**Kick-off: resin-printing end effector with six curing lasers**

The studio's printing drone needs a tool that lays a strand of light-curing resin in open air and hardens it at the nozzle. Students will use it to build small lattices and change its set-up between runs. We need about ten a year. Cost matters a lot: this is a cheap research tool.

**Resin**
- At least 0.7 litre usable, with the tool level and the nozzle pointing down.
- Up to 35 ml a minute at 1 bar, adjustable from nil. No drip when stopped.
- Resin is about 0.2 Pa·s and sets in daylight, so it must stay dark from store to nozzle.
- A blocked nozzle must not raise the line above 3 bar or break the drive.

**Curing**
- Six 405 nm lasers, switched and aimed separately. All beams must be able to meet within 25 mm below the nozzle.
- No laser closer than 25 mm to the nozzle's mouth, because of spatter.
- An aim must hold while the drone moves gently.

**Size, mass, supply**
- The tool weighs at most 650 g without resin and energy store.
- The main body, lid shut and leads aside, fits in 350 x 120 x 120 mm.
- No power comes from the drone. The feed runs on 18 V, and the whole tool draws 5.4 W for at least an hour.

**Interfaces**
- Main mount: four M5 screws on a 30 mm square round a 20 mm spigot.
- Nozzle wrist: two M3 screws 32 mm apart, about 310 mm below and 150 mm ahead of the main mount.

**Use**
- Indoors, with resin on everything.
- Wiping the nozzle and changing a clogged outlet need no tools. The resin store comes off with a screwdriver for rinsing.

We have a bench, hand tools and soldering gear. Outside suppliers offer machining, sheet work, casting, moulding, plastic and metal printing, circuit boards, springs and catalogue parts.

**Design reasoning**

### What loads the tool

The resin is the load. A full store weighs about 10 N and its container 1.2 N, and both hang far out from the main mount. The lasers weigh only 7 g each, but their aim must stay put. The nozzle has its own wrist 310 mm below the mount, so the tool splits into a body and a light head, joined by one hose and one harness.

### A stock box for the resin

A purpose-made tank needs a mould or a large sealed print. At ten a year I buy a 0.9 litre polypropylene clip-lock box and wind it in black tape. It holds about 0.89 litre.

Tape cannot follow the lid's flaps and the rim, and it stays off the floor where the fork and the outlet are clamped. Alone it would leave the rim, the lid's 9 x 9 = 81 cm² and 4 x 3.4 + 1.1 x 1.4 = 15 cm² of floor clear. Before winding, I therefore spray the lid, the floor, the rim and the mouth above it black, over a primer for polypropylene. Only the outside is painted, so no paint touches the resin in the box. The paint may crack at the flaps' hinges, but these lie outside the lid's painted wall.

The box lies on its side with its outlet at mid-height, which alone would strand about half the resin. A weighted pick-up on soft hose therefore rests on the lower wall. It leaves about 6 mm of depth: 6 x 74 x 165 mm is 73 ml. A duckbill valve of black rubber in the lid lets air in and keeps light out.

### Moving resin without wetting a pump

- **Plunger.** One 90 mm across fits the body, but at 1 bar it needs 0.1 N/mm² x 6,360 mm² = 640 N. That means a heavy screw drive, and a seal standing in resin.
- **Pressurised box.** One side wall of 74 x 168 mm would see 1,240 N at 1 bar. Bending gives about 0.5 x 0.1 x 74² / 1.8² = 85 MPa, far beyond polypropylene.
- **Peristaltic pump.** Inside the pump the resin stays in a cheap silicone tube, so I choose this.

Three 8 mm rollers run on an 8 mm radius and press a 3 x 5 mm tube. The bore sweeps 7.1 mm² x 69 mm = 0.49 ml a turn, and the rollers' pinches bring that to about 0.4 ml. At 87 rpm this gives 35 ml a minute. Roughly 0.4 m of feed hose costs 0.23 bar at that flow (128 x 0.2 x 0.4 x 5.8e-7 / (π x 0.003⁴)).

A fixed race would have to hold its gap to a fraction of the tube's 0.5 mm squeeze, which is hard in a print. The race is therefore a sliding shoe on two springs: 2 x 2.15 N/mm x 4 mm = 17 N. An error of 0.45 mm changes that by only 2 N. The shoe wraps 130° and the rollers stand 120° apart, so one roller always shuts the tube and no valve is needed. I estimate that the shoe lifts at 2 bar and lets resin slip back.

The rotor needs about 0.045 N m, and the 12 V gear motor is rated at 0.07 N m. A 0.4 A current limit holds a jam to about 0.12 N m, below the motor's 0.2 N m peak. The 17 N on the rotor is shared by the gearbox bush and a 683 ball bearing in the cover, which takes about 17 x 10 / 18 = 9.4 N.

### Carrying a litre at arm's length

A hollow carrier, 86 x 51 x 57 mm, holds the pump. The controller sits on its front and a fork on its left end. The right end bolts to the drone.

The box's centre is about 215 mm from the drone's face, so the mount sees about 2.5 N m. Over the 30 mm square that is 83 N, or 42 N on each of two M5 inserts.

Two screws through the box's floor would pry at thin plastic if they held it alone. The fork's jaws therefore reach 41 mm past the floor and grip the sides. If the lower jaw's tip takes the whole moment, it carries 11.2 x 85 / 41 = 23 N. At the throat, 48 mm back, the two 3.5 x 8.3 mm cheeks then see 14 MPa. Printed nylon breaks at roughly 45 MPa. That is its short-term strength; creep under a full box left hanging is still to be tested.

### Six aims held by friction

A fixed ring of lasers is lighter, but no beam could follow a different strand and the nozzle would be caged when it needs wiping. Two 9 g servos per laser add 108 g and their wiring, for an aim that changes only between runs. I use six hand-set arms with five pivots each.

Every pivot is an M2 screw, a disc spring and a locking nut, squeezing 7.5 mm of nylon. The spring gives 50 N, of which about 5 N closes the cheeks where a pivot is forked. The other 45 N, on two faces at a 2.2 mm mean radius with friction of 0.25, holds 0.05 N m. A stretched arm of about 14 g asks 0.014 x 9.81 x 0.075 = 0.010 N m at its shoulder.

Four long arms come from the hub's left and two short ones from its front and back. Set this way, all six beams meet 17 mm below the mouth.

The nozzle ends in a Luer slip cone, so a clogged tip twists off by hand. An E-clip on top of the hub's lower bar takes the pull.

### Making ten sets

Twenty-one shapes, 45 pieces in all, are powder-printed in PA12. Moulds cannot pay for themselves at ten sets, and milling the forked and angled links would need many set-ups. Powder printing needs no supports, but it asks for pockets the powder can leave and 0.1 to 0.2 mm of play a side where printed parts fit together. Covers, pump, fork and controller are held by 2.9 mm tapping screws in 2.3 mm pilots. Brass inserts go where the drone and the box are screwed on.

- Outlet, nozzle and rotor are turned from 303 stainless steel, and the rollers from acetal.
- The heat sinks are sawn from a stock aluminium extrusion.
- The battery plates are laser-cut acrylic.

### Seven small supplies

One rechargeable pack would need a converter for the lasers and a charger. I use ordinary cells. Two 9 V blocks in series give the pump 18 V at 0.15 A, or 2.7 W. Each laser has its own two AA cells, fuse and switch: 6 x 3 V x 0.15 A = 2.7 W. Flat cells then stop one laser, not six. The price is twelve AA cells to lift.

The harness runs from the packs past the carrier, through a cage with the six switches, and down to the head. Ties on the carrier and the cage take its pull. Three keyed plugs above the head serve two lasers each, and every branch has slack for the full range of any one pivot.

### Building and servicing

1. Assemble the pump and screw it into the carrier from behind, then add the fork and the controller.
2. Screw the box to the fork from inside, through rubber seals.
3. Build each arm on the bench and screw it to the hub.
4. Wire the harness, hold the shoe back with a thumb and lay the tube in. Close both covers, then aim the beams.

A worn tube comes out the same way, with the rotor left on its shaft. For rinsing, pull off the suction hose and undo two M5 screws.

### Check against the brief

- **0.7 litre usable:** met, about 0.82 litre.
- **35 ml a minute at 1 bar, no drip:** to be tested. Flow would fall as the 9 V blocks run down, so the controller holds the motor's average voltage at what the knob sets, 12 V at full. The knob starts from off, but the lowest steady flow has to be measured.
- **Blocked nozzle below 3 bar:** to be tested; the estimate is 2 bar. If the rotor itself jams, the limit spares the gears but would let the winding overheat, and a jam at low speed never reaches the limit. The controller therefore cuts the motor once its current has stayed above the rated 0.21 A for 2 seconds.
- **Resin kept dark:** to be tested. The tape covers the walls, and paint covers the rim and the 81 + 15 = 96 cm² of lid and floor that the tape leaves clear. The vent stays free. The hoses and the pump tube are black, but the two couplers are still white and must be bought in black. A lamp in the shut box, in a dark room, must show no light through the paint or at the lid's joint.
- **Beams meeting within 25 mm:** met, 17 mm.
- **Lasers 25 mm away:** met as set, about 32 mm from the middle of the mouth to the nearest barrel's rim.
- **Aim holds:** to be tested on the moving drone. At rest the friction is 0.05 N m against 0.010 N m.
- **Separate switching and aiming:** met, with six slide switches and six arms of five pivots each.
- **650 g:** estimated at 570 g with 20 g of battery straps, to be weighed.
- **Body size:** met, about 304 x 100 x 105 mm with the suction hose's bend, against 350 x 120 x 120 mm.
- **18 V, 5.4 W, one hour:** the ratings are met. The blocks' nominal 0.55 Ah / 0.15 A is 3.7 hours, or 2.4 hours at the 0.225 A that 2.7 W takes once they are down to 12 V; real running time is to be tested, for the lasers' AA cells too.
- **Mounts:** met. Four M5 inserts sit on a 30 mm square round a 20.3 mm recess, and two M3 inserts 32 mm apart, about 314 mm below and 147 mm ahead.
- **Wiping, outlet change and rinsing:** met, as arms and tip move by hand and two screws free the box, but opening the arms to wipe the nozzle loses the aim. Finding it again depends on the dimmed setting described below.
- **Resin on everything:** to be tested. Spatter could foul the controller's joints, and a closed cover would keep its heat in. The soldered board is therefore lacquered with polyurethane, its heat sinks stay bare, and silicone closes the terminals once they are wired. Spilled resin or the rinse could also soften the box's black paint, so a painted lid must stand a day wet with each and still let no light through. Resin can swell silicone and EPDM, so the hoses and seals need a soaking test as well.
- **Cheap:** not costed. Prices for the prints, turned parts, board and bought parts have to be added up before release.

Two weak spots remain. No single button stops pump and lasers together, and the lasers are class 3B, so goggles are worn. One stop must cut all seven supplies, and the lasers may run at full power only in a closed, light-tight enclosure with a door switch. Both are missed. Four contacts would do for the stop, one in the 18 V rail and one in each pack's common return, but its place and wiring have to be worked out, and so has the way a door switch reaches a flying tool. Aiming by hand needs a dimmed setting that is safe to the eye, also missed and still to be worked out. The battery packs hang on their leads until they are strapped to the drone. The tool therefore comes with five hook-and-loop straps, 20 x 300 mm and about 4 g each, one for each pack and 9 V block. They are closed before the drone lifts.

The model that follows has no such stop, door switch or dimmed setting yet. All three hold up its release.

design.py (build123d, millimetres) builds the pieces and their assembly, and ends with product, the parts list, where each made piece names the folder of its shop programs. Its other words: bodies: what moves as one, the first standing still; joins: how the copies of a body hold; joints: a tree, each at 0 in the pose drawn; holds_by: the pair that keeps a setting, or hand, or load; stops: copies that meet at the end of a range; springs: their two ends; cables: drawn only; order: each copy with the way it comes from, and how far; show: about six seconds of the product at work; stands: false if it is held, hung or bolted down; mounted: what a wall, door or bench holds; tube: a soft hose that may be pinched shut; part_of: the larger machine; in_place: wound, tied or threaded where it sits; carries: the load of its use; yearly: how many are made in a year; spec: the ratings, loads, sizes and flows of such a product; aside: pushed off its place meanwhile; drives: what moves each axis; tools: tool points with their payload. Part 1 of 3:

FILE: design.py
"""Resin-printing end effector: tank, peristaltic pump, nozzle and six curing lasers on hand-set arms."""
from math import cos, radians, sin, tan

from build123d import *


# ---------------------------------------------------------------- fits
PRESS, GLUE_LINE = 0.02, 0.1  # how much smaller a reamed seat is than its pin, and the epoxy round what is bonded in a printed seat
PLAY, LEAD_IN = 0.15, 0.3  # room a side between printed faces, and the chamfer at the mouth of a seat

# ---------------------------------------------------------------- tank and lid (z runs from the foot to the lid)
# A stock polypropylene clip-lock box; its three floor holes and the vent's hole are drilled at the bench.
# Lid, floor, rim and mouth are then sprayed black on the outside, over a primer, before the tape is wound
TANK_W, TANK_R, TANK_H = 73.5, 9, 170.5  # width and corner radius at the floor, height to the mouth
TANK_DRAFT, TANK_WALL, FLOOR_R = 1.5, 1.8, 5
FOOT_W, FOOT_R, FOOT_H = 62, 6, 3
RIM_W, RIM_R, RIM_Z, RIM_T = 90, 16, 161.5, 3
OUTLET_Y, OUTLET_BARE = -23.5, 11  # the outlet's place, and the width that the tape leaves round it
OUTLET_THREAD, OUTLET_PITCH, OUTLET_HOLE = 5, 0.8, 5.3
TANK_SCREWS = [(0, -10), (0, 10)]  # M5, from inside the tank into the fork's seat; with them out the tank lifts off for rinsing
SEAL_D, SEAL_T, SEAL_SET, FLOOR_WASHER_T = 10, 1, 0.8, 1  # a flat rubber seal, free and squeezed, straight under the head at each floor hole, and the washer under the outlet's nut
TAPE_GLUE, TAPE_T, TAPE_LAP, TAPE_EDGE = 0.03, 0.25, 0.65, 0.55  # glue line, one layer, where turns overlap, the slope between
LAP_W, LAP_PITCH, LAP_TOP, LAPS = 3.5, 13.3, 150.5, 11
LID_TOP, LID_H, LID_WALL, LID_ROOF = 174.5, 9.5, 1.6, 2
PANEL_W, PANEL_DEPTH, LIP_H, LIP_PLAY = 72, 6, 2, 0.25  # sunk middle of the lid, whose lip centres it in the mouth
GROOVE_W, GASKET_OUT, GASKET_IN, GASKET_T = 84, 83.6, 76, 2.6  # the lid's own seal, squeezed by 0.6
FLAP_R, FLAP_DROP, FLAP_T, FLAP_GAP, FLAP_ROOT = 22.5, 4, 1.3, 0.5, 1.5
HINGE_X, FILM_L, FILM_T = 43.6, 0.6, 0.4  # each flap swings on a film hinge, inboard of its catch, so the gasket's push keeps it shut
FLAP_WAVE = [(0, 0), (5, 0.6), (11, 1.4), (17, 0.4), (22, -0.6), (27, 0.2)]  # below the lid's top, outward
CATCH_L, CATCH_BARB, CATCH_H = 33, 1.3, 3
BEAD_R, BEAD_H = 0.4, 0.3  # a bead on the catch clicks into a groove under the rim
VENT_D, VENT_HOLE, VENT_FLANGE, VENT_L = 4, 3.6, 7, 7  # duckbill valve that lets air in, squeezed in its hole

# ---------------------------------------------------------------- hose and its fittings
HOSE_D, HOSE_BORE, HOSE_SWELL = 5, 3, 5.6  # the last: over a barb
MEND_D, MEND_AT, MEND_L = 6.2, 83, 22
BARB_D, BARB_ROOT, BARB_PITCH, FLOW_D = 3.8, 3.1, 4, 2
OUTLET_AF, OUTLET_HEX, OUTLET_STUD, OUTLET_BARBS = 11.112, 3, 7, 4  # 7/16 inch hexagon bar; the foot's inner step keeps it from turning
SEAL_LAND, RELIEF_D, RELIEF_L, THREAD_LEAD = 1.5, 3.8, 1.5, 0.6  # the stud in the tank's floor
OUTLET_NUT_AF, OUTLET_NUT_T = 8, 2.5  # drawn up from outside to 0.2 N m, with thread lock
CLUNK_D, CLUNK_L, INNER_BARBS = 12, 14, 2  # a weighted pick-up: with the lid up it bends its hose over and sinks to the floor
CLUNK_AT, PICK_UP_LEG = (-31, OUTLET_Y, 101), 20  # with the tank on its side it lies on the lower wall
COUPLER_D, COUPLER_T, COUPLER_BARBS = 7, 2, 2
NOZZLE_D, NOZZLE_BEAD, NOZZLE_L, NOZZLE_BORE = 3.2, 3.6, 21, 1.9
NOZZLE_SEAT, NOZZLE_COLLAR, NOZZLE_COLLAR_T, NOZZLE_BARBS = 4, 6, 1, 2  # in the hub and the hose
LUER_D, LUER_L, LUER_TAPER, LUER_GRIP, TIP_D = 3.96, 7.5, 0.06, 5.8, 6  # ISO 80369-7 Luer slip: a clogged tip twists off from below
CLIP_D, CLIP_BORE, CLIP_T, CLIP_GAP = 7, 3.2, 0.6, 2.8  # E-clip DIN 6799: it takes the pull when a tip comes off
CLIP_GROOVE, CLIP_PLAY, CLIP_LAND = 0.7, 0.15, 2.2
HOSE_TIE_AT = 3.6  # from the root of a hose tail, between its two barbs

# ---------------------------------------------------------------- carrier and fork (origin: middle of the carrier's front)
CARRIER_L, CARRIER_H, CARRIER_D, WALL = 86, 57, 51, 2.5  # hollow, with a cover at the back
STRIP_T, STRIP_L, STRIP_H = 0.6, 5, 12  # raised corner strips
COVER_LIP, COVER_LIP_L = 2, 51
VENTS, VENT_X, VENT_PITCH, VENT_SLOT_L, VENT_SLOT_W = 5, 24, 6, 20, 2.5  # in the back cover, beside the pump
COVER_SCREWS = [(x, z) for x in (-37.5, 37.5) for z in (-23, 23)]
TAPPER_D, TAPPER_L, PILOT_D, CLEAR_D, BOSS_D = 2.9, 13, 2.3, 3.2, 7
HOSE_PORT_D, WIRE_PORT = 8, (31, 30)  # two notches and a hole in the lower wall
SWITCH_PORT, SWITCH_PORT_L, SWITCH_PORT_W = (20, 8), 12, 4.5  # the off switch's two wires go in behind the board
HOST_WALL, HOST_PITCH, HOST_PILOT, HOST_PILOT_H = 5, 30, 20, 2.5  # the right end bolts to the host: four M5 inserts round a pilot recess
INSERT_SCREW, INSERT_D, INSERT_L, INSERT_BOSS, INSERT_ROOM = 5, 6, 7, 11, 1.5  # heat-set, here and in the fork's seat
GROMMET_D, GROMMET_NECK, GROMMET_BORE, GROMMET_LIP = 9, 6, 3.5, 1.5
ANCHOR_AT, ANCHOR_D = (41, 8), 8  # a tie through the upper corner takes the pull of the supply lead
TRUNK_ANCHOR, POST_FOOT = Location((26, -29, -40), (-12, -10, -15)), 14  # a post behind the harness takes its pull
SADDLE_W, SADDLE_H, SADDLE_T, SADDLE_BRIDGE = 5, 7, 5, 2  # a tie goes round the harness and through the saddle
TANK_X, TANK_Y = -86.5, 22
FORK_W, FORK_T, FORK_ROOF = 40, 3.5, 2
NECK_H, NECK_L, NECK_BAR, NECK_R = 55, 27, 9.5, 4
YOKE_W, YOKE_R, JAW_L, JAW_H = 9, 7, 57.5, 8.3
TRUSS_BAR, TRUSS_RIM = 4, 6
SEAT_H, SEAT_T, FORK_FOOT = 39, 2.5, 5
FORK_SCREWS = [(TANK_Y + y, z) for y in (-13, 13) for z in (-22.7, 22.7)]  # with the tank off, a straight driver reaches them

# ---------------------------------------------------------------- pump (z along the shaft from the motor's face)
# Its cover faces the carrier's back cover. With those two off and a roller at the top, a thumb holds the shoe back
# while the tube, with its couplers and hoses tied on, is lifted out or laid in; the rotor stays on its shaft.
PUMP_X, PUMP_Y, PUMP_Z = -4, 29, 2.5
HOSE_R, HOSE_LEVEL = 11, 10  # radius and height of the hose's middle line
RACE_R = HOSE_R + HOSE_D / 2
PUMP_WALL, PUMP_FLOOR, PUMP_H, COUPLER_Y = 3, 3.5, 16.5, -20
ROOM_W, GUIDEWAY_W = 32, 35  # the room for the tube's legs, and for the shoe; the step between them is the shoe's stop
PORT_L, PORT_W = 4.7, 5.8  # a port traps the coupler's collar and clears the swollen hose
LEDGE_H = 2.3  # this ledge and the cover's spigot guide the shoe and keep the flattened tube under the rollers
PUMP_COVER_T, BEARING_SHOULDER, COVER_HEAD_D, COVER_HEAD_H = 4.5, 0.6, 6, 2.5
PUMP_SCREWS = [(-21, -3), (21, -3)]
PUMP_FEET, PUMP_FOOT_T = [(-24.5, -15), (24.5, -15)], 5
# The race is a sprung shoe. Its 17 N, not the sizes, shut the tube: 0.45 of error changes them by 2 N.
# At about 2 bar the resin lifts the shoe and slips back, so a plugged tip neither bursts the line nor stalls the motor.
SHOE_WRAP, SHOE_BACK, SHOE_PLAY, SHOE_DROP, SHOE_LIFT, SHOE_TAB = 130, 3, 0.2, 0.5, 3.5, 8
SHOE_H, ROOM_TOP = PUMP_H - PUMP_FLOOR - 2 * (LEDGE_H + SHOE_PLAY), RACE_R + SHOE_BACK + SHOE_LIFT
COIL_X, COIL_Y, COIL_D, COIL_WIRE, COIL_TURNS, COIL_FREE, COIL_L = 13, 11, 5, 0.6, 7, 14.5, 10.5  # two of 2.15 N/mm
ROLLER_D, ROLLER_L, ROLLER_EDGE, ROLLERS = 8, 7, 0.3, 3
PINCH = 1.5  # the gap at which the shoe floats on the tube's two 1 mm walls
ROLLER_R = RACE_R - PINCH - ROLLER_D / 2
ROTOR_D, ROTOR_HUB, ROTOR_L, ROTOR_PLAY, ROLLER_PLAY = 22, 7.4, 12, 0.5, 0.25
ROTOR_BORE, ROTOR_BORE_L, ROTOR_DRILL, ROTOR_DRILL_L, ROTOR_LEAD = 3.02, 6.5, 2.8, 7, 0.5
SET_SCREW, SET_PITCH, SET_SCREW_L, SET_SCREW_Z, SET_SCREW_TURN, KEY_HOLE = 2.5, 0.45, 3, 4.25, 30, 3.5  # on the shaft's flat, with thread lock; its key comes through the wall
PIN_D, ROLLER_BORE, JOURNAL_D = 2, 2.1, 2.98  # the journal slips in its bearing, so the cover comes off alone
BEARING_D, BEARING_BORE, BEARING_W, BEARING_RING = 7, 3, 3, 4.3  # ball bearing 683, bonded in the cover while it sits on the journal
MOTOR_W, MOTOR_T, GEARBOX_L, MOTOR_L = 12, 10, 9, 24  # N20 gear motor
SHAFT_D, SHAFT_FLAT, SHAFT_L, MOTOR_BUSH, MOTOR_HOLES = 3, 2.5, 10, 4, 9
MOTOR_SCREW, MOTOR_THREAD_L, MOTOR_CLEAR, MOTOR_HEAD_D, MOTOR_HEAD_H = 1.6, 2.5, 1.9, 3.7, 1.4  # M1.6 screws, set with thread lock, and their counterbores

# ---------------------------------------------------------------- speed controller (origin: middle of the board's underside)
BOARD_L, BOARD_W, BOARD_T, BOARD_R, BOARD_X, BOARD_Z, STANDOFF = 60, 50, 1.6, 1, -1.5, -1, 3
BOARD_HOLES = [(x, y) for x in (-26.3, 26.3) for y in (-21.3, 21.3)]
SINKS = [(-24, 1), (-11, 1)]
SINK_H, SINK_WEB, SINK_FLAT, SINK_HOLE_Z, SINK_SCREW = 25, 3, 15, 18, 3  # the sinks' screws are set with thread lock
SINK_FEET, FOOT_SCREW, FOOT_THREAD_L, FOOT_CORE, FOOT_CORE_L = (-10, 10), 2, 5.5, 1.6, 6.5  # two M2 screws hold each sink on the board
SINK_HOLES = [(x, y + foot) for x, y in SINKS for foot in SINK_FEET]
SINK_STAR = [(5.7, 7.7), (5.7, 8.7), (2.6, 9.6), (5.8, 11.6), (5.3, 12.5), (2.6, 11.6), (5.6, 16), (4.8, 16.6), (2.2, 13.6), (2.6, 17.1), (1.6, 17.2), (0.5, 13)]
TAB_W, TAB_T, TAB_TOP, CASE_T, CASE_Z, CASE_H = 10, 2.7, 21.3, 4.7, 5.5, 9  # TO-220F: its tab is insulated, so the sinks are not live
LEG_PITCH, LEG_BACK, LEG_HOLE = 2.54, 2.8, 1.2
DEVICE_LEGS = [(-1, 1), (-1, 0, 1)]  # freewheel diode, MOSFET
TERMINAL_X, SUPPLY_Y, MOTOR_Y, PLUG_AT = 24.5, 5.5, -7, (15.3, 18.3)  # the terminals lie under the harness
POT_AT, POT_D, POT_H, POT_BUSH, POT_BUSH_H, POT_SHAFT, POT_TOP = (-3.5, 18), 16.5, 8, 7, 7.5, 6, 24
POT_SWITCH_D, POT_SWITCH_FLAT, POT_SWITCH_H, POT_TAG_X, POT_TAG_L = 14, 12, 7, 3, 3  # its off switch sits in a keyed hole of the carrier's top
HANK_L, HANK_W, HANK_H, HANK_TAPES, HANK_TAPE_L = 72, 4, 5.5, (-25, 14), 19

# ---------------------------------------------------------------- head (origin: on the nozzle's axis, level with the lower pivots)
LINK_W, LINK_T, PIVOT_D, PIVOT_HOLE = 6, 2.5, 2, 2.2
STACK = 3 * LINK_T  # every pivot screw squeezes this thickness
WASHER_D, WASHER_T, WASHER_SHEET = 5, 0.3, 0.2  # a disc spring under each head keeps 0.05 to 0.07 N m of friction in the pivot
FORK_PLAY = 0.1  # a side, between a link and its fork as printed; the pivot screw draws the cheeks onto the link with about 5 N
SLOT_BACK, SLIT_W = 9, 0.8  # so far back a lug is forked, and a knuckle's wall is slit, so that the cheeks spring
NUT_AF, NUT_T, NUT_COLLAR, NUT_PLAY, TRAP_BACK = 4, 1.6, 0.6, 0.2, 4
HEX_HEAD_T, HEAD_RIB_L = 1.4, 3  # two ribs hold a pan screw's head, so that its nut is set from above
HUB_W, HUB_D, HUB_H, HUB_POST = 8.5, 31, 34, 5  # HUB_H: from the lower to the upper pivots
HUB_PADS, HUB_PAD_D, HUB_PAD_H = [(7, 1), (7, HUB_H - 1)], 8, 4  # on the hub's right side, for the host's wrist
HUB_SCREW, HUB_INSERT_D, HUB_INSERT_L = 3, 4, 4  # an M3 heat-set insert in each pad
UPPER_ROOT, LOWER_ROOT, SIDE_ROOT = (18, 8.5, HUB_H, 5), (14, 13.5, 0, 25), (0, 22, 0, 90)  # to the left, to the front, height, bearing
GUIDE_T, GUIDE_H, GUIDE_SCREW_Y, GUIDE_BORE, GUIDE_RING, GUIDE_RING_T = STACK - LINK_W, 38, 13, 5.8, 8.6, 2.5
RAIL_X, RAIL_W, RAIL_D, GUIDE_FOOT = 6.3, 2.5, 5, 3
UPPER_L, LOWER_L, SIDE_L, FOREARM_L, SWING_L = 33, 30, 20, 32, 12
LOWER_THICK, LOWER_TONGUE = 4.5, 7
BAR_DROP, BAR_T, BAR_IN, BAR_OUT, PAN_BOSS = 6, 5, 7, 6.5, 7
POST_DROP, POST_OFFSET, LUG_T = 8, 2.75, 2 * LINK_T
ANGLE_REACH, ANGLE_DROP = 10, 10
KNUCKLE_BACK, KNUCKLE_OFFSET = 6.5, 4
RING_D, RING_W = 16, 5
HANG_REACH, HANG_DROP, HANG_ROOT, HANG_TIP = 17, 8, 1.8, 0.8  # the last two: the arm's top above its pivot
SIDE_REACH, SIDE_OFFSET = 5.5, 11
LASER_D, LASER_L, LASER_FRONT, LENS_D, LENS_TUBE_L = 12, 22, 8.5, 7.5, 8
DRIVER_L, DRIVER_W, SPRING_L = 14.5, 9, 8

# Arm: root, side (1 front, -1 rear), first link, then the settings in degrees: link, forearm and bar above the level, pan, tilt
LONG_ARMS = {
    "rear upper": (UPPER_ROOT, -1, UPPER_L, 9, -52, -1, -5, 22),
    "front upper": (UPPER_ROOT, 1, UPPER_L, -4, -44, -3, 5, 20.5),
    "rear lower": (LOWER_ROOT, -1, LOWER_L, 47, -19, 14, -4, 6.5),
    "front lower": (LOWER_ROOT, 1, LOWER_L, 39, -8, -9, 5, 30),
}
# Arm: side, then the settings in degrees: link and angle bracket above the level, swing and pan to the left, tilt
SIDE_ARMS = {"front side": (1, -44, -13, 29, 49.5, 28.5), "rear side": (-1, -5, 30, 57, 35, 2.5)}
# So set, all six beams meet on the nozzle's axis, 17 below its mouth.
# How far each pivot turns from its setting before two pieces meet, from the shoulder outward.
# Each laser's lead arches far enough for the whole range of any one pivot.
RANGES = {
    "rear upper": [(-84, 21), (-42, 136), (-55, 106), (-29, 27), (-48, 67)],
    "front upper": [(-76, 18), (-52, 72), (-45, 122), (-28, 33), (-47, 69)],
    "rear lower": [(-169, 30), (-64, 138), (-37, 130), (-18, 21), (-33, 83)],
    "front lower": [(-66, 38), (-11, 108), (-3, 164), (-31, 32), (-56, 59)],
    "front side": [(-64, 115), (-90, 66), (-10, 86), (-16, 168), (-232, 107)],
    "rear side": [(-28, 82), (-93, 92), (-114, 23), (-125, 28), (-257, 72)],
}
SWEEP = 12  # of the tilt pivots, along the strand
# The same pivots with the head opened to wipe the nozzle
OPENED = {
    "rear upper": (4, 36, -30, -15, -10),
    "front upper": (4, 36, -30, 15, -10),
    "rear lower": (-20, 50, 10, -12, -25),
    "front lower": (-20, 50, 10, 15, -25),
    "front side": (65, -30, 40, 20, -30),
    "rear side": (45, -35, -45, -20, -20),
}

# ---------------------------------------------------------------- switch cage, cell packs and harness
CAGE_W, CAGE_H, CAGE_BAR, CAGE_RIGHT, CAGE_WINDOW_R, CAGE_EDGE, KNOB_PLAY = 27, 43, 3, 6, 4, 0.5, 0.4
SWITCHES = [(y, z) for y in (7.2, 0, -7.2) for z in (10.5, -10.5)]
SWITCH_L, SWITCH_W, SWITCH_H, SWITCH_PIN, KNOB_W, KNOB_L, THROW = 12, 6, 5.5, 2.5, 2.5, 6.5, 3
CAGE_ANCHOR = Pos(3.4, 0, 0.5)  # a saddle behind the harness: the cage hangs on a tie, not on its switches' wires
HOLDER_L, HOLDER_W, HOLDER_H, HOLDER_END, CELL_D, CELL_X = 58, 32, 15, 1.5, 14.8, 7.6  # for two IEC R6 cells, 14.5 x 50.5; a bay takes 51.9 with its spring shut
CONTACT_Z = HOLDER_H - CELL_D / 2 + 0.5
EYELET_D, EYELET_BORE, EYE_D, EYE_T = 2.4, 1.6, 7.4, 0.5  # each contact is an eyelet; half of them clamp the eye of a spring
BRIDGE_D = 0.7  # the holder's own wire, inside its upper wall, that puts the two cells in series
FUSE_D, FUSE_T, FUSE_LEAD, FUSE_TURN = 7.9, 3, 3, 25  # a resettable fuse lies under each holder, soldered in its plus eyelet
PLATE_T, PLATE_R = 3, 1.5
SNAP_L, SNAP_W, SNAP_T, SNAP_PITCH, SNAP_SHANK = 25, 13, 2.4, 12.7, 3.2  # for an IEC 6LR61 block
LEAD_D, BRANCH_D, WIRE_D = 4.3, 3.7, 1.3
TIE_W, TIE_T, TRUNK_D = 3.4, 0.9, 9.5
SHELL_W, SHELL_T, SHELL_L, SHELL_WALL, PLUG_IN, PLUG_OUT = 7.4, 4.6, 18, 0.6, 9, 4.5  # a plug in its shell, keyed by a cut corner
POLE_SPAN, CRIMP_L = 4, 3

# ---------------------------------------------------------------- where the groups stand
CARRIER = Pos(0, 0, 362)
HEAD = Location((19.5, -131, 31.5), (-5, -1, 8))
CAGE = Location((28, -71.5, 219), (2, 5, -3))
PACKS = [Location((43, -35, 514), (16, -6, -11)), Location((45, 7, 531), (37, -4, 88)), Location((47, 49, 549), (15, -4, 87))]
SNAPS = [Location((64, 76, 610), (0, 3, -94)), Location((54, 83, 596), (41, -6, -82))]
TANK = CARRIER * Pos(TANK_X, TANK_Y, 0) * Rot(0, -90, 0)
PUMP = CARRIER * Pos(PUMP_X, PUMP_Y, PUMP_Z) * Rot(90, 180, 0)
BOARD = CARRIER * Pos(BOARD_X, -STANDOFF, BOARD_Z) * Rot(90, 0, 0)
POT = CARRIER * Pos(*POT_AT, CARRIER_H / 2)
FLOOR = TANK * Pos(0, 0, TANK_WALL)
OUTLET = FLOOR * Pos(0, OUTLET_Y, SEAL_SET) * Rot(180, 0, 0)
CLUNK = TANK * Pos(*CLUNK_AT) * Rot(0, 180, 0)
COUPLERS = [PUMP * Pos(x, COUPLER_Y, HOSE_LEVEL) * Rot(90, 0, 0) for x in (HOSE_R, -HOSE_R)]
NOZZLE = HEAD * Pos(0, 0, LINK_W / 2)

LOW = (Align.CENTER, Align.CENTER, Align.MIN)
HIGH = (Align.CENTER, Align.CENTER, Align.MAX)


def point(place, x=0, y=0, z=0):
    return (place * Pos(x, y, z)).position


def way(place, x=0, y=0, z=0):
    return point(place, x, y, z) - place.position


def turned(outline):
    """A solid of revolution about z, from its (radius, height) corners."""
    with BuildPart() as solid:
        with BuildSketch(Plane.XZ):
            Polygon(*outline, align=None)
        revolve(axis=Axis.Z)
    return solid.part


def ring(outside, bore, height):
    with BuildPart() as part:
        Cylinder(outside / 2, height, align=LOW)
        Hole(bore / 2)
    return part.part


# ================================================================ tank
def tank_form(*levels):
    """The tank's tapering outside through (height, growth all round) levels."""
    with BuildPart() as form:
        for z, grow in levels:
            more = grow + (z - FOOT_H) * tan(radians(TANK_DRAFT))
            with BuildSketch(Plane.XY.offset(z)):
                RectangleRounded(TANK_W + 2 * more, TANK_W + 2 * more, TANK_R + more)
        loft(ruled=True)
    return form.part


def tank_bowl(grow, top):
    """The same with its rounded floor."""
    with BuildPart() as bowl:
        add(tank_form((FOOT_H - grow, grow), (top, grow)))
        fillet(bowl.edges().group_by(Axis.Z)[0], FLOOR_R + grow)
    return bowl.part


def tank_body(grow, top):
    """The bowl on its foot."""
    with BuildPart() as body:
        add(tank_bowl(grow, top))
        with BuildSketch(Plane.XY.offset(-grow)):
            RectangleRounded(FOOT_W + 2 * grow, FOOT_W + 2 * grow, FOOT_R + grow)
        extrude(amount=FOOT_H)
    return body.part


def rim_square(width):
    """A rounded square that runs parallel to the tank's rim."""
    with BuildSketch() as square:
        RectangleRounded(width, width, RIM_R + (width - RIM_W) / 2)
    return square.sketch


def catch_bead(play, length):
    """The bead on the catch of the +x flap; with play, its groove in the rim."""
    with BuildPart() as bead:
        with Locations((RIM_W / 2 - CATCH_BARB + BEAD_R + 0.05, 0, RIM_Z + BEAD_H - BEAD_R)):
            Cylinder(BEAD_R + play, length, rotation=(90, 0, 0))
    return bead.part


def make_tank():
    with BuildPart() as tank:
        add(tank_body(0, TANK_H))
        with BuildSketch(Plane.XY.offset(RIM_Z)):
            add(rim_square(RIM_W))
        extrude(amount=RIM_T)
        chamfer(tank.faces().filter_by(Plane.XY).sort_by(Axis.Z)[-2].outer_wire().edges(), 1)
        add(tank_body(-TANK_WALL, TANK_H + 1), mode=Mode.SUBTRACT)
        with Locations((0, OUTLET_Y), *TANK_SCREWS):
            Cylinder(OUTLET_HOLE / 2, TANK_WALL, align=LOW, mode=Mode.SUBTRACT)
        with PolarLocations(0, 4):
            add(catch_bead(0.05, 2 * FLAP_R), mode=Mode.SUBTRACT)
    return tank.part


def make_tape_wrap():
    with BuildPart() as wrap:
        lap = [(-LAP_W, TAPE_T), (TAPE_EDGE - LAP_W, TAPE_LAP), (-TAPE_EDGE, TAPE_LAP), (0, TAPE_T)]
        levels = [(LAP_TOP - k * LAP_PITCH + z, grow) for k in reversed(range(LAPS)) for z, grow in lap]
        add(tank_body(TAPE_T, levels[0][0]))
        add(tank_form(*levels, (RIM_Z, TAPE_T)))
        add(tank_body(TAPE_GLUE, TANK_H), mode=Mode.SUBTRACT)
        # Under the fork's seat and round the outlet the foot has only its black paint
        Box(SEAT_H + 1, FORK_W - 2 * FORK_T + 1, 1, mode=Mode.SUBTRACT)
        with Locations((0, OUTLET_Y)):
            Box(OUTLET_BARE, 2 * OUTLET_BARE, 1, mode=Mode.SUBTRACT)
    return wrap.part


def lid_flap():
    """One flap with its film hinge and its catch, on the lid's +x side."""
    edge = RIM_W / 2
    inside = [(edge + FLAP_GAP + out, LID_TOP - down) for down, out in FLAP_WAVE]
    outside = [(x + FLAP_T, z) for x, z in inside]
    with BuildPart() as flap:
        with BuildSketch(Plane.XZ):
            with BuildLine():
                Spline(inside)
                Line(inside[-1], outside[-1])
                Spline(outside[::-1])
                Line(outside[0], inside[0])
            make_face()
        extrude(amount=RIM_W / 2, both=True)
        with BuildSketch(Plane.YZ):
            with Locations((0, LID_TOP - FLAP_DROP)):
                Circle(FLAP_R)
                Rectangle(2 * FLAP_R, 2 * FLAP_DROP, align=(Align.CENTER, Align.MIN))
        extrude(amount=RIM_W, mode=Mode.INTERSECT)
        root = HINGE_X + FILM_L / 2
        with Locations((root, 0, LID_TOP)):
            Box(edge + FLAP_GAP + FLAP_T / 2 - root, 2 * FLAP_R, FLAP_ROOT, align=(Align.MIN, Align.CENTER, Align.MAX))
        with Locations((HINGE_X, 0, LID_TOP)):
            Box(FILM_L, 2 * FLAP_R, FILM_T, align=HIGH)
        with BuildSketch(Plane.XZ):
            back = edge + FLAP_GAP + FLAP_T + 0.3
            Polygon((edge - CATCH_BARB, RIM_Z), (edge - CATCH_BARB, RIM_Z - 1), (back - 0.9, RIM_Z - CATCH_H), (back, RIM_Z - CATCH_H), (back, RIM_Z), align=None)
        extrude(amount=CATCH_L / 2, both=True)
        add(catch_bead(0, CATCH_L))
    return flap.part


def make_lid():
    under, lip = LID_TOP - PANEL_DEPTH - LID_WALL, -TANK_WALL - LIP_PLAY
    with BuildPart() as lid:
        with BuildSketch(Plane.XY.offset(LID_TOP)):
            add(rim_square(RIM_W))
        extrude(amount=-LID_H)
        fillet(lid.edges().group_by(Axis.Z)[-1], 1)
        # From below: the room under the panel, and the groove for the gasket and the tank's mouth
        with BuildSketch(Plane.XY.offset(under)):
            add(rim_square(GROOVE_W))
        extrude(amount=-LID_H, mode=Mode.SUBTRACT)
        with BuildSketch(Plane.XY.offset(LID_TOP - LID_ROOF)):
            add(rim_square(GROOVE_W))
            add(rim_square(PANEL_W + 2 * LID_WALL), mode=Mode.SUBTRACT)
        extrude(amount=-LID_H, mode=Mode.SUBTRACT)
        add(tank_form((under, lip - 2 * LEAD_IN), (under + 2 * LEAD_IN, lip), (under + LIP_H, lip)))
        with BuildSketch(Plane.XY.offset(LID_TOP)):
            add(rim_square(PANEL_W))
        extrude(amount=-PANEL_DEPTH, mode=Mode.SUBTRACT)
        with Locations((0, 0, LID_TOP)):
            Hole(VENT_HOLE / 2)
        with PolarLocations(HINGE_X - FILM_L / 2, 4):
            Box(FLAP_R, 2 * (FLAP_R + FLAP_GAP), LID_TOP, align=(Align.MIN, Align.CENTER, Align.MIN), mode=Mode.SUBTRACT)
        with PolarLocations(0, 4):
            add(lid_flap())
    return lid.part


def make_lid_gasket():
    with BuildPart() as gasket:
        with BuildSketch():
            add(rim_square(GASKET_OUT))
            add(rim_square(GASKET_IN), mode=Mode.SUBTRACT)
        extrude(amount=GASKET_T)
    return gasket.part


def make_vent_valve():
    r, neck = VENT_D / 2, -LID_WALL
    return turned([(1, 1), (VENT_FLANGE / 2, 1), (VENT_FLANGE / 2, 0), (r, 0), (r, neck), (r + 0.5, neck), (0.9, -VENT_L), (0, -VENT_L), (0, 0.5 - VENT_L), (0.4, 0.5 - VENT_L), (1, neck)])


def make_outlet_seal():
    return ring(SEAL_D, OUTLET_THREAD, SEAL_T)


def make_floor_washer():
    return ring(SEAL_D, OUTLET_HOLE, FLOOR_WASHER_T)


# ================================================================ hose fittings
def barbs(start, count):
    """The (radius, height) corners of a hose tail, from its root to its tip."""
    corners = [(BARB_ROOT / 2, start)]
    for k in range(count):
        z = start + (k + 0.25) * BARB_PITCH
        corners += [(BARB_ROOT / 2, z), (BARB_D / 2, z + 0.35), (BARB_ROOT / 2, z + 0.75 * BARB_PITCH)]
    return corners


def outlet_ends():
    """The outlet's outside from the hexagon to either tip; z = 0 is the face on the seal, and the stud passes out through the floor."""
    r, relief = OUTLET_THREAD / 2, SEAL_LAND + RELIEF_L
    stud = [(r, 0), (r, SEAL_LAND), (RELIEF_D / 2, SEAL_LAND), (RELIEF_D / 2, relief), (r, relief), (r, OUTLET_STUD - THREAD_LEAD), (r - THREAD_LEAD, OUTLET_STUD)]
    return stud + barbs(OUTLET_STUD, OUTLET_BARBS), [(radius, -z) for radius, z in barbs(OUTLET_HEX, INNER_BARBS)]


def make_outlet():
    outer, inner = outlet_ends()
    with BuildPart() as outlet:
        add(turned([(FLOW_D / 2, inner[-1][1]), *inner[::-1], *outer, (FLOW_D / 2, outer[-1][1])]))
        with BuildSketch():
            RegularPolygon(OUTLET_AF / 2, 6, major_radius=False)
            Circle(FLOW_D / 2, mode=Mode.SUBTRACT)
        extrude(amount=-OUTLET_HEX)
    return outlet.part


def make_clunk():
    r, tail = CLUNK_D / 2, barbs(CLUNK_L, INNER_BARBS)
    return turned([(FLOW_D / 2, 0), (r - 1.5, 0), (r, 1.5), (r, CLUNK_L - 1), (r - 1, CLUNK_L), *tail, (FLOW_D / 2, tail[-1][1])])


def make_coupler():
    half = [(COUPLER_D / 2, COUPLER_T / 2), *barbs(COUPLER_T / 2, COUPLER_BARBS)]
    half.append((FLOW_D / 2, half[-1][1]))
    return turned(half + [(r, -z) for r, z in reversed(half)])


def luer(z):
    """The radius of the nozzle's cone at a height."""
    return (LUER_D + LUER_TAPER * (z + LINK_W + NOZZLE_COLLAR_T + LUER_L)) / 2


def nozzle_outline():
    """The nozzle's outside, from the end of its cone to the tip of its hose tail; z = 0 is the top of the hub's lower bar."""
    collar, seat = -LINK_W - NOZZLE_COLLAR_T, NOZZLE_SEAT / 2
    end = collar - LUER_L
    cone = [(luer(end) - 0.2, end), (luer(end + 0.2), end + 0.2), (luer(collar), collar)]
    shank = [(NOZZLE_COLLAR / 2, collar), (NOZZLE_COLLAR / 2, -LINK_W), (seat, -LINK_W), (seat, CLIP_LAND - 0.2), (seat - 0.2, CLIP_LAND)]
    return cone + shank + barbs(CLIP_LAND, NOZZLE_BARBS)


def make_nozzle():
    outside = nozzle_outline()
    with BuildPart() as nozzle:
        add(turned([(NOZZLE_BORE / 2, outside[0][1]), *outside, (NOZZLE_BORE / 2, outside[-1][1])]))
        with Locations((0, 0, CLIP_PLAY)):
            add(ring(CLIP_D, CLIP_BORE, CLIP_GROOVE), mode=Mode.SUBTRACT)
    return nozzle.part


def make_nozzle_tip():
    mouth, r, bead, bore = -LINK_W - NOZZLE_L, NOZZLE_D / 2, NOZZLE_BEAD / 2, NOZZLE_BORE / 2
    end = nozzle_outline()[0][1]
    top = end + LUER_GRIP
    spout = [(bore, mouth), (r - 0.2, mouth), (bead, mouth + 1.5), (bead, mouth + 3), (r, mouth + 4), (r, end - 2), (TIP_D / 2 - 0.3, end), (TIP_D / 2, top)]
    socket = [(luer(z) - PRESS / 2, z) for z in (top, end - 0.3)]
    return turned([*spout, *socket, (bore, end - 1.2)])


def make_nozzle_clip():
    with BuildPart() as clip:
        add(ring(CLIP_D, CLIP_BORE, CLIP_T))
        Box(CLIP_D, CLIP_GAP, CLIP_T, align=(Align.MIN, Align.CENTER, Align.MIN), mode=Mode.SUBTRACT)
    return clip.part


def hose(path, outside=HOSE_D, bore=HOSE_BORE):
    with BuildPart() as tube:
        with BuildSketch(Plane(path @ 0, z_dir=path % 0)):
            Circle(outside / 2)
            Circle(bore / 2, mode=Mode.SUBTRACT)
        sweep(path=path)
    return tube.part


def hose_run(first, first_l, corners, last, last_l):
    """The path of a hose that leaves one fitting straight along its z, rounds each corner as widely as it can and meets another."""
    ends = [first.position, point(first, z=first_l), *map(Vector, corners), point(last, z=last_l), last.position]
    with BuildLine() as path:
        start = ends[0]
        for before, corner, after in zip(ends, ends[1:], ends[2:]):
            back, ahead = before - corner, after - corner
            reach = 0.45 * min(back.length, ahead.length)
            Line(start, corner + back.normalized() * reach)
            start = corner + ahead.normalized() * reach
            TangentArc(corner + back.normalized() * reach, start, tangent=-back)
        Line(start, ends[-1])
    return path.wire()


def make_suction_hose():
    # It only sucks, so four barbs hold it on the outlet, and it pulls off with the tank
    start, corners = OUTLET * Pos(0, 0, OUTLET_STUD), [(-40, -9, 351), (-28, -11, 324), (-21, 10, 311), (-16, 27, 314)]
    sunk, half = HOSE_D / 2 - 0.2, BARB_PITCH / 2 - 0.2
    with BuildPart() as swelling:
        with BuildSketch(Plane.XZ):
            with BuildLine():
                ThreePointArc((sunk, -half), (HOSE_SWELL / 2, 0), (sunk, half))
                Line((sunk, half), (sunk, -half))
            make_face()
        revolve(axis=Axis.Z)
    with BuildPart() as suction:
        add(hose(hose_run(start, 29, corners, COUPLERS[0] * Pos(0, 0, COUPLER_T / 2), 18)))
        with Locations(*[start * Pos(0, 0, (k + 0.5) * BARB_PITCH) for k in range(OUTLET_BARBS)]):
            add(swelling.part)
    return suction.part


def make_feed_hose():
    corners = [(20, 9, 285), (30, -14, 258), (16, -39, 226), (13, -63, 174), (12, -88, 154), (16, -119, 130)]
    path = hose_run(COUPLERS[1] * Pos(0, 0, COUPLER_T / 2), 20, corners, NOZZLE * Pos(0, 0, CLIP_LAND), HUB_H + GUIDE_H + 8)
    with BuildPart() as feed:
        add(hose(path))
        add(hose(path.trim(1 - (MEND_AT + MEND_L) / path.length, 1 - MEND_AT / path.length), MEND_D, HOSE_BORE + 1))
    return feed.part


def make_pick_up_hose():
    start = OUTLET * Pos(0, 0, -OUTLET_HEX) * Rot(180, 0, 0)
    return hose(hose_run(start, PICK_UP_LEG, [], CLUNK * Pos(0, 0, CLUNK_L), PICK_UP_LEG))


def make_pump_tube():
    end = COUPLER_Y + COUPLER_T / 2
    with BuildLine() as path:
        Line((-HOSE_R, end), (-HOSE_R, 0))
        RadiusArc((-HOSE_R, 0), (HOSE_R, 0), HOSE_R)
        Line((HOSE_R, 0), (HOSE_R, end))
    return hose(path.wire())


# ================================================================ fork and carrier
def jaw_inside(x):
    """Half the opening of the fork at x: it follows the taped tank."""
    return TANK_W / 2 + TAPE_LAP + (TANK_X - x - FOOT_H) * tan(radians(TANK_DRAFT))


def make_fork():
    foot = -CARRIER_L / 2
    yoke, front = foot - NECK_L, TANK_Y - FORK_W / 2
    throat, tip, inner_w = yoke - YOKE_W, yoke - JAW_L, FORK_W - 2 * FORK_T
    half = [(foot, NECK_H / 2), (yoke, NECK_H / 2), (yoke, jaw_inside(yoke) + JAW_H), (tip, jaw_inside(tip) + JAW_H), (tip, jaw_inside(tip)), (throat, jaw_inside(throat))]
    with BuildPart() as fork:
        with BuildSketch(Plane.XZ.offset(-front)) as cheek:
            Polygon(*half, *[(x, -z) for x, z in reversed(half)], align=None)
            for (x, z), radius in zip(half[1:], (NECK_R, YOKE_R, 1.5, 1.5, NECK_R + 1)):
                fillet([v for v in cheek.vertices() if abs(v.X - x) + abs(abs(v.Y) - z) < 0.01], radius)
            with Locations((yoke, 0)):
                RectangleRounded(2 * NECK_L, NECK_H - 2 * NECK_BAR, NECK_R, align=(Align.MIN, Align.CENTER), mode=Mode.SUBTRACT)
        extrude(amount=-FORK_W)
        # Between the two cheeks only the jaws' roofs and the feet stay
        with BuildSketch(Plane.XZ.offset(-front - FORK_T)):
            room = [(foot - FORK_FOOT, RIM_W), (yoke - YOKE_R, RIM_W), (yoke - YOKE_R, jaw_inside(yoke - YOKE_R) + JAW_H - FORK_ROOF), (tip - 1, jaw_inside(tip - 1) + JAW_H - FORK_ROOF)]
            Polygon(*room, *[(x, -z) for x, z in reversed(room)], align=None)
        extrude(amount=-inner_w, mode=Mode.SUBTRACT)
        roof_l = JAW_L - YOKE_R
        with BuildSketch(Plane.XY.shift_origin((tip + roof_l / 2, TANK_Y))):
            a, b = roof_l / 2 - TRUSS_RIM / 2, FORK_W / 2 - TRUSS_RIM
            Rectangle(2 * a, 2 * b)
            for side in (-1, 1):
                Rectangle(2 * roof_l, TRUSS_BAR, rotation=side * Vector(a, b).get_angle(Vector(1, 0)), mode=Mode.SUBTRACT)
        extrude(amount=RIM_W, both=True, mode=Mode.SUBTRACT)
        # The seat that the tank's foot is screwed to
        with Locations((TANK_X, TANK_Y, 0)):
            Box(yoke - TANK_X, inner_w, SEAT_H, align=(Align.MIN, Align.CENTER, Align.CENTER))
        with Locations((TANK_X + SEAT_T, TANK_Y, 0)):
            Box(yoke - TANK_X, inner_w - 2 * SEAT_T, SEAT_H, align=(Align.MIN, Align.CENTER, Align.CENTER), mode=Mode.SUBTRACT)
        with Locations(*[Pos(TANK_X, TANK_Y + y, x) * Rot(0, 90, 0) for x, y in TANK_SCREWS]):
            Cylinder(INSERT_BOSS / 2, INSERT_L + INSERT_ROOM, align=LOW)
            Cylinder(INSERT_D / 2, INSERT_L + INSERT_ROOM, align=LOW, mode=Mode.SUBTRACT)
        with Locations(Plane.YZ.offset(foot)):
            with Locations(*FORK_SCREWS):
                Hole(CLEAR_D / 2, FORK_FOOT)
    return fork.part


def pilot_depth(clamped):
    """A tapping screw's hole ends a millimetre beyond its tip."""
    return TAPPER_L - clamped + 1


def tie_saddle():
    """A block behind a harness that runs along z; a tie passes through its tunnel."""
    with BuildPart() as saddle:
        with Locations((0, TRUNK_D / 2, 0)):
            Box(SADDLE_W, SADDLE_T, SADDLE_H, align=(Align.CENTER, Align.MIN, Align.CENTER))
        with BuildSketch():
            with Locations((0, SADDLE_BRIDGE / 2)):
                Circle((TRUNK_D + SADDLE_BRIDGE) / 2 + TIE_T + 0.5)
                Circle((TRUNK_D + SADDLE_BRIDGE) / 2, mode=Mode.SUBTRACT)
        extrude(amount=TIE_W / 2 + 2 * PLAY, both=True, mode=Mode.SUBTRACT)
    return saddle.part


def host_holes():
    """The mouths of the host's four screws; z points out of the carrier's right end."""
    return [Pos(CARRIER_L / 2, (CARRIER_D + y * HOST_PITCH) / 2, z * HOST_PITCH / 2) * Rot(0, 90, 0) for y in (-1, 1) for z in (-1, 1)]


def make_carrier():
    half_l, half_h = CARRIER_L / 2, CARRIER_H / 2
    deep = (Align.CENTER, Align.MIN, Align.CENTER)
    board_posts = [(BOARD_X + x, BOARD_Z + z) for x, z in BOARD_HOLES]
    pump_posts = [(PUMP_X + x, PUMP_Z + z) for x, z in PUMP_FEET]
    with BuildPart() as carrier:
        Box(CARRIER_L, CARRIER_D, CARRIER_H, align=deep)
        with Locations(((WALL - HOST_WALL) / 2, WALL, 0)):
            Box(CARRIER_L - WALL - HOST_WALL, CARRIER_D, CARRIER_H - 2 * WALL, align=deep, mode=Mode.SUBTRACT)
        with Locations(*host_holes()):
            Cylinder(INSERT_BOSS / 2, INSERT_L + 2 * INSERT_ROOM, align=HIGH)
            Hole(INSERT_D / 2, INSERT_L + INSERT_ROOM)
        with BuildSketch(Plane.YZ.offset(half_l)):
            with Locations((CARRIER_D / 2, 0)):
                Circle(HOST_PILOT / 2 + PLAY)
        extrude(amount=-HOST_PILOT_H, mode=Mode.SUBTRACT)
        chamfer(carrier.edges().filter_by(GeomType.CIRCLE).group_by(Axis.X)[-1].sort_by(SortBy.RADIUS)[-1], 2 * LEAD_IN)
        with BuildSketch(Plane.XZ):
            with GridLocations(CARRIER_L - STRIP_L, CARRIER_H - STRIP_H, 2, 2):
                Rectangle(STRIP_L, STRIP_H)
        extrude(amount=STRIP_T)
        with Locations((-half_l, TANK_Y, 0)):
            Box(2 * STRIP_T, STRIP_L, NECK_H - 2 * NECK_BAR - 2)
        # Bosses for the board, the pump, the fork and the back cover
        for posts, y0, y1 in ((board_posts, -STANDOFF, TAPPER_L - STANDOFF + 1), (pump_posts, WALL, PUMP_Y), (COVER_SCREWS, CARRIER_D - TAPPER_L, CARRIER_D)):
            with BuildSketch(Plane.XZ.offset(-y0)):
                with Locations(*posts):
                    Circle(BOSS_D / 2)
            extrude(amount=y0 - y1)
        with BuildSketch(Plane.XZ.offset(-CARRIER_D)):
            with GridLocations(CARRIER_L - 2 * WALL, CARRIER_H - 2 * WALL, 2, 2):
                Rectangle(2 * WALL, 2 * WALL)
        extrude(amount=TAPPER_L)
        with BuildSketch(Plane.YZ.offset(-half_l)):
            with Locations(*FORK_SCREWS):
                Circle(BOSS_D / 2 + 0.2)
        extrude(amount=pilot_depth(FORK_FOOT) + 1.5)
        for posts, y, depth in ((board_posts, -STANDOFF, pilot_depth(BOARD_T)), (pump_posts, PUMP_Y, -pilot_depth(PUMP_FOOT_T)), (COVER_SCREWS, CARRIER_D, -pilot_depth(WALL))):
            with BuildSketch(Plane.XZ.offset(-y)):
                with Locations(*posts):
                    Circle(PILOT_D / 2)
            extrude(amount=-depth, mode=Mode.SUBTRACT)
        with BuildSketch(Plane.YZ.offset(-half_l)):
            with Locations(*FORK_SCREWS):
                Circle(PILOT_D / 2)
        extrude(amount=pilot_depth(FORK_FOOT), mode=Mode.SUBTRACT)
        with BuildSketch(Plane.XY.offset(-half_h)):
            with Locations(*[(PUMP_X + x, CARRIER_D) for x in (-HOSE_R, HOSE_R)]):
                SlotCenterToCenter(2 * (CARRIER_D - PUMP_Y - HOSE_LEVEL), HOSE_PORT_D, rotation=90)
            with Locations(WIRE_PORT):
                Circle(GROMMET_NECK / 2)
        extrude(amount=WALL, mode=Mode.SUBTRACT)
        with BuildSketch(Plane.XZ.offset(-ANCHOR_AT[1])):
            with Locations((ANCHOR_AT[0], half_h + LEAD_D - ANCHOR_D / 2)):
                Circle(ANCHOR_D / 2 + 2 * TIE_T)
                Circle(ANCHOR_D / 2, mode=Mode.SUBTRACT)
        extrude(amount=TIE_W / 2 + 2 * PLAY, both=True, mode=Mode.SUBTRACT)
        with BuildSketch(Plane.XY.offset(half_h)):
            with Locations(POT_AT):
                add(pot_switch_section(PLAY))
        extrude(amount=-WALL, mode=Mode.SUBTRACT)
        with BuildSketch(Plane.XZ):
            with Locations(SWITCH_PORT):
                SlotOverall(SWITCH_PORT_L, SWITCH_PORT_W)
        extrude(amount=-WALL, mode=Mode.SUBTRACT)
        # The post for the harness
        top, low = (point(TRUNK_ANCHOR, 0, TRUNK_D / 2 + SADDLE_T - 0.8, z) for z in (SADDLE_H / 2 - 0.5, 0.5 - SADDLE_H / 2))
        with BuildSketch(Plane.YZ.offset((top.X + low.X) / 2)):
            Polygon((0, -half_h), (top.Y, top.Z), (low.Y, low.Z), (POST_FOOT, -half_h), align=None)
        extrude(amount=SADDLE_W / 2, both=True)
        with Locations(TRUNK_ANCHOR):
            add(tie_saddle())
    return carrier.part


def make_grommet():
    bore, neck, r = GROMMET_BORE / 2, GROMMET_NECK / 2, GROMMET_D / 2
    half = [(neck, WALL / 2), (r, WALL / 2), (r - 0.5, WALL / 2 + GROMMET_LIP), (bore, WALL / 2 + GROMMET_LIP)]
    return turned(half + [(x, -z) for x, z in reversed(half)])

def make_back_cover():
    with BuildPart() as cover:
        with BuildSketch():
            Rectangle(CARRIER_L, CARRIER_H)
            with Locations((CARRIER_L / 2, CARRIER_H / 2)):
                Rectangle(COVER_LIP_L, COVER_LIP, align=(Align.MAX, Align.MIN))
            with Locations(*COVER_SCREWS):
                Circle(CLEAR_D / 2, mode=Mode.SUBTRACT)
            with Locations((VENT_X, 0)):
                with GridLocations(0, VENT_PITCH, 1, VENTS):
                    SlotOverall(VENT_SLOT_L, VENT_SLOT_W, mode=Mode.SUBTRACT)
        extrude(amount=WALL)
    return cover.part


# ================================================================ pump
def pump_room(play=0):
    """The room for tube and shoe, seen along the shaft."""
    with BuildSketch() as room:
        with Locations((0, COUPLER_Y + PORT_L / 2 + play)):
            Rectangle(ROOM_W - 2 * play, ROOM_TOP, align=(Align.CENTER, Align.MIN))
        with Locations((0, play)):
            Rectangle(GUIDEWAY_W - 2 * play, ROOM_TOP - 2 * play, align=(Align.CENTER, Align.MIN))
    return room.sketch


def pump_outline():
    low, high = COUPLER_Y - PORT_L / 2, ROOM_TOP + PUMP_WALL
    with BuildSketch() as outline:
        with Locations((0, (low + high) / 2)):
            RectangleRounded(GUIDEWAY_W + 2 * PUMP_WALL, high - low, PUMP_WALL)
        with Locations((0, PUMP_SCREWS[1][1])):
            SlotCenterToCenter(2 * PUMP_SCREWS[1][0], BOSS_D + 2)
    return outline.sketch


def set_screw_axis():
    """In the rotor: z runs from the shaft's axis out through the set screw."""
    return Pos(0, 0, SET_SCREW_Z) * Rot(0, 0, SET_SCREW_TURN) * Rot(0, 90, 0)


def make_pump_housing():
    with BuildPart() as housing:
        extrude(pump_outline(), PUMP_H, dir=(0, 0, 1))
        with BuildSketch():
            with Locations((0, PUMP_FEET[1][1])):
                SlotCenterToCenter(2 * PUMP_FEET[1][0], BOSS_D + 1)
            with Locations(*PUMP_FEET):
                Circle(CLEAR_D / 2, mode=Mode.SUBTRACT)
        extrude(amount=PUMP_FOOT_T)
        with BuildSketch(Plane.XY.offset(PUMP_FLOOR + LEDGE_H)):
            add(pump_room())
        extrude(amount=PUMP_H, dir=(0, 0, 1), mode=Mode.SUBTRACT)
        chamfer(housing.faces().sort_by(Axis.Z)[-1].inner_wires()[0].edges(), 2 * LEAD_IN)
        with Locations((0, 0, PUMP_FLOOR)):
            Cylinder(ROTOR_D / 2 + ROTOR_PLAY, LEDGE_H, align=LOW, mode=Mode.SUBTRACT)
        with BuildSketch(Plane.XZ.offset(-COIL_Y - COIL_L)):
            with Locations(*[(x, HOSE_LEVEL + PUMP_H / 2) for x in (-COIL_X, COIL_X)]):
                SlotCenterToCenter(PUMP_H, COIL_D + 2 * SHOE_PLAY, rotation=90)
        extrude(amount=PUMP_WALL, mode=Mode.SUBTRACT)
        with Locations(Pos(0, 0, PUMP_FLOOR + ROTOR_PLAY) * set_screw_axis()):
            Cylinder(KEY_HOLE / 2, GUIDEWAY_W, align=LOW, mode=Mode.SUBTRACT)
        # Each port is a slot for the hose, with a groove that traps the coupler's collar
        for width, length in ((PORT_W, PORT_L), (COUPLER_D + 2 * PLAY, COUPLER_T + 2 * PLAY)):
            with BuildSketch(Plane.XZ.offset(-COUPLER_Y)):
                with Locations(*[(x, HOSE_LEVEL + PUMP_H / 2) for x in (-HOSE_R, HOSE_R)]):
                    SlotCenterToCenter(PUMP_H, width, rotation=90)
            extrude(amount=length / 2, both=True, mode=Mode.SUBTRACT)
        with Locations((0, 0, PUMP_FLOOR)):
            Hole(MOTOR_BUSH / 2 + 0.1)
            with GridLocations(MOTOR_HOLES, 0, 2, 1):
                Cylinder(MOTOR_HEAD_D / 2, MOTOR_HEAD_H, align=HIGH, mode=Mode.SUBTRACT)
                Hole(MOTOR_CLEAR / 2)
        with Locations(*[(x, y, PUMP_H) for x, y in PUMP_SCREWS]):
            Hole(PILOT_D / 2, pilot_depth(PUMP_COVER_T - COVER_HEAD_H))
    return housing.part


def make_pump_cover():
    with BuildPart() as cover:
        extrude(pump_outline(), PUMP_COVER_T, dir=(0, 0, 1))
        # A spigot centres the cover in the room, and two keepers hold the couplers down
        extrude(pump_room(PLAY), LEDGE_H, dir=(0, 0, -1))
        chamfer(cover.faces().sort_by(Axis.Z)[0].outer_wire().edges(), LEAD_IN)
        Cylinder(ROTOR_D / 2 + ROTOR_PLAY, LEDGE_H, align=HIGH, mode=Mode.SUBTRACT)
        with Locations(*[(x, COUPLER_Y) for x in (-HOSE_R, HOSE_R)]):
            Box(PORT_W - 4 * PLAY, PORT_L - 1, PUMP_H - HOSE_LEVEL - COUPLER_D / 2 - PLAY, align=HIGH)
        with Locations((0, RACE_R - SHOE_DROP - 2 * PLAY)):
            Box(SHOE_TAB + 4 * PLAY, SHOE_DROP + SHOE_BACK + SHOE_LIFT + 4 * PLAY, PUMP_H, align=(Align.CENTER, Align.MIN, Align.CENTER), mode=Mode.SUBTRACT)
        with Locations(Rot(180, 0, 0)):
            CounterSinkHole(BEARING_D / 2 + GLUE_LINE, BEARING_D / 2 + GLUE_LINE + LEAD_IN, BEARING_W, 90)
        Hole(BEARING_D / 2 - BEARING_SHOULDER)
        with Locations(*[(x, y, PUMP_COVER_T) for x, y in PUMP_SCREWS]):
            CounterBoreHole(CLEAR_D / 2, COVER_HEAD_D / 2, COVER_HEAD_H)
    return cover.part


def make_pump_shoe():
    # z = 0 is level with the hose's middle line
    half, back, turn = GUIDEWAY_W / 2 - SHOE_PLAY, RACE_R + SHOE_BACK, radians(SHOE_WRAP / 2)
    x, y = RACE_R * sin(turn), RACE_R * cos(turn)
    horn = x + (y - SHOE_DROP) / tan(turn)
    with BuildPart() as shoe:
        with BuildSketch():
            with BuildLine():
                ThreePointArc((-x, y), (0, RACE_R), (x, y))
                Polyline((x, y), (horn, SHOE_DROP), (half, SHOE_DROP), (half, back), (-half, back), (-half, SHOE_DROP), (-horn, SHOE_DROP), (-x, y))
            make_face()
        extrude(amount=SHOE_H / 2, both=True)
        chamfer(shoe.faces().sort_by(Axis.Z)[0].edges(), LEAD_IN)
        with Locations((0, back, 0)):
            Box(SHOE_TAB, SHOE_BACK, PUMP_H + PUMP_COVER_T - HOSE_LEVEL, align=(Align.CENTER, Align.MAX, Align.MIN))
        with BuildSketch(Plane.XZ.offset(-back)):
            with GridLocations(2 * COIL_X, 0, 2, 1):
                Circle(COIL_D / 2 + SHOE_PLAY)
        extrude(amount=back - COIL_Y, mode=Mode.SUBTRACT)
    return shoe.part


def make_shoe_spring():
    return ring(COIL_D, COIL_D - 2 * COIL_WIRE, COIL_L)


def rotor_journal():
    """The rotor's outside from its outer cheek to the journal's end."""
    seat, r = ROTOR_L + ROTOR_PLAY, JOURNAL_D / 2
    return [(BEARING_RING / 2, ROTOR_L), (BEARING_RING / 2, seat), (r, seat), (r, seat + BEARING_W - LEAD_IN), (r - LEAD_IN, seat + BEARING_W)]


def make_rotor():
    r, bore, drill, journal = ROTOR_D / 2, ROTOR_BORE / 2, ROTOR_DRILL / 2, rotor_journal()
    inside = [(0, ROTOR_DRILL_L + drill / tan(radians(59))), (drill, ROTOR_DRILL_L), (drill, ROTOR_BORE_L), (bore, ROTOR_BORE_L), (bore, ROTOR_LEAD), (bore + ROTOR_LEAD, 0)]
    with BuildPart() as rotor:
        add(turned([*inside, (r - LEAD_IN, 0), (r, LEAD_IN), (r, ROTOR_L - LEAD_IN), (r - LEAD_IN, ROTOR_L), *journal, (0, journal[-1][1])]))
        with BuildSketch(Plane.XY.offset(ROTOR_L / 2)):
            Circle(ROTOR_D)
            Circle(ROTOR_HUB / 2, mode=Mode.SUBTRACT)
        extrude(amount=ROLLER_L / 2 + ROLLER_PLAY, both=True, mode=Mode.SUBTRACT)
        with Locations((0, 0, ROTOR_L)):
            with PolarLocations(ROLLER_R, ROLLERS, 90):
                CounterSinkHole((PIN_D - PRESS) / 2, PIN_D / 2 + LEAD_IN, counter_sink_angle=90)
        with Locations(set_screw_axis()):
            Cylinder(SET_SCREW / 2, r, align=LOW, mode=Mode.SUBTRACT)
    return rotor.part


def make_set_screw():
    r = SET_SCREW / 2
    with BuildPart() as screw:
        add(turned([(0, 0), (r, 0), (r, 0.3 - SET_SCREW_L), (r - 0.3, -SET_SCREW_L), (0, -SET_SCREW_L)]))
        with BuildSketch():
            RegularPolygon(0.65, 6, major_radius=False)
        extrude(amount=-1.2, mode=Mode.SUBTRACT)
    return screw.part


def make_roller():
    with BuildPart() as roller:
        Cylinder(ROLLER_D / 2, ROLLER_L, align=LOW)
        chamfer(roller.edges().filter_by(GeomType.CIRCLE), ROLLER_EDGE)
        Hole(ROLLER_BORE / 2)
    return roller.part


def make_roller_pin():
    with BuildPart() as pin:
        Cylinder(PIN_D / 2, ROTOR_L, align=LOW)
        chamfer(pin.edges().filter_by(GeomType.CIRCLE), PIN_D / 10)
    return pin.part


def make_bearing_inner():
    return ring(BEARING_RING, BEARING_BORE, BEARING_W)


def make_bearing_outer():
    return ring(BEARING_D, BEARING_RING + 0.2, BEARING_W)


def make_pump_motor():
    with BuildPart() as motor:
        Box(MOTOR_W, MOTOR_T, GEARBOX_L, align=HIGH)
        with BuildSketch():
            Circle(MOTOR_W / 2 - 0.05)
            Rectangle(MOTOR_W, MOTOR_T - 0.1, mode=Mode.INTERSECT)
        extrude(amount=-MOTOR_L)
        Cylinder(MOTOR_BUSH / 2, 0.7, align=LOW)
        Hole(SHAFT_D / 2 + 0.02, 3)
        with GridLocations(MOTOR_HOLES, 0, 2, 1):
            Hole(MOTOR_SCREW / 2, MOTOR_THREAD_L)
            with Locations((0, 0, -MOTOR_L)):
                Box(0.4, 1.5, 1.5, align=HIGH)
    return motor.part


def make_motor_shaft():
    with BuildPart() as shaft:
        with Locations((0, 0, SHAFT_L)):
            Cylinder(SHAFT_D / 2, SHAFT_L + 2.9, align=HIGH)
        with Locations((0, SHAFT_FLAT - SHAFT_D / 2, 2)):
            Box(SHAFT_D, SHAFT_D, SHAFT_L, align=(Align.CENTER, Align.MIN, Align.MIN), mode=Mode.SUBTRACT)
    return shaft.part


# ================================================================ speed controller
def leg_places(index):
    """Where the legs of a power device pass through the board."""
    x, y = SINKS[index]
    return [(x - SINK_WEB / 2 - LEG_BACK, y + k * LEG_PITCH) for k in DEVICE_LEGS[index]]


def make_controller_board():
    with BuildPart() as board:
        with BuildSketch():
            RectangleRounded(BOARD_L, BOARD_W, BOARD_R)
            with Locations(*BOARD_HOLES):
                Circle(CLEAR_D / 2, mode=Mode.SUBTRACT)
            with Locations(*leg_places(0), *leg_places(1)):
                Circle(LEG_HOLE / 2, mode=Mode.SUBTRACT)
            with Locations(*SINK_HOLES):
                Circle(PIVOT_HOLE / 2, mode=Mode.SUBTRACT)
        extrude(amount=BOARD_T)
    return board.part


def sink_section():
    quarter = [(SINK_WEB / 2, SINK_FLAT / 2), *SINK_STAR]
    half = quarter + [(-x, y) for x, y in reversed(quarter)]
    return half + [(-x, -y) for x, y in half]
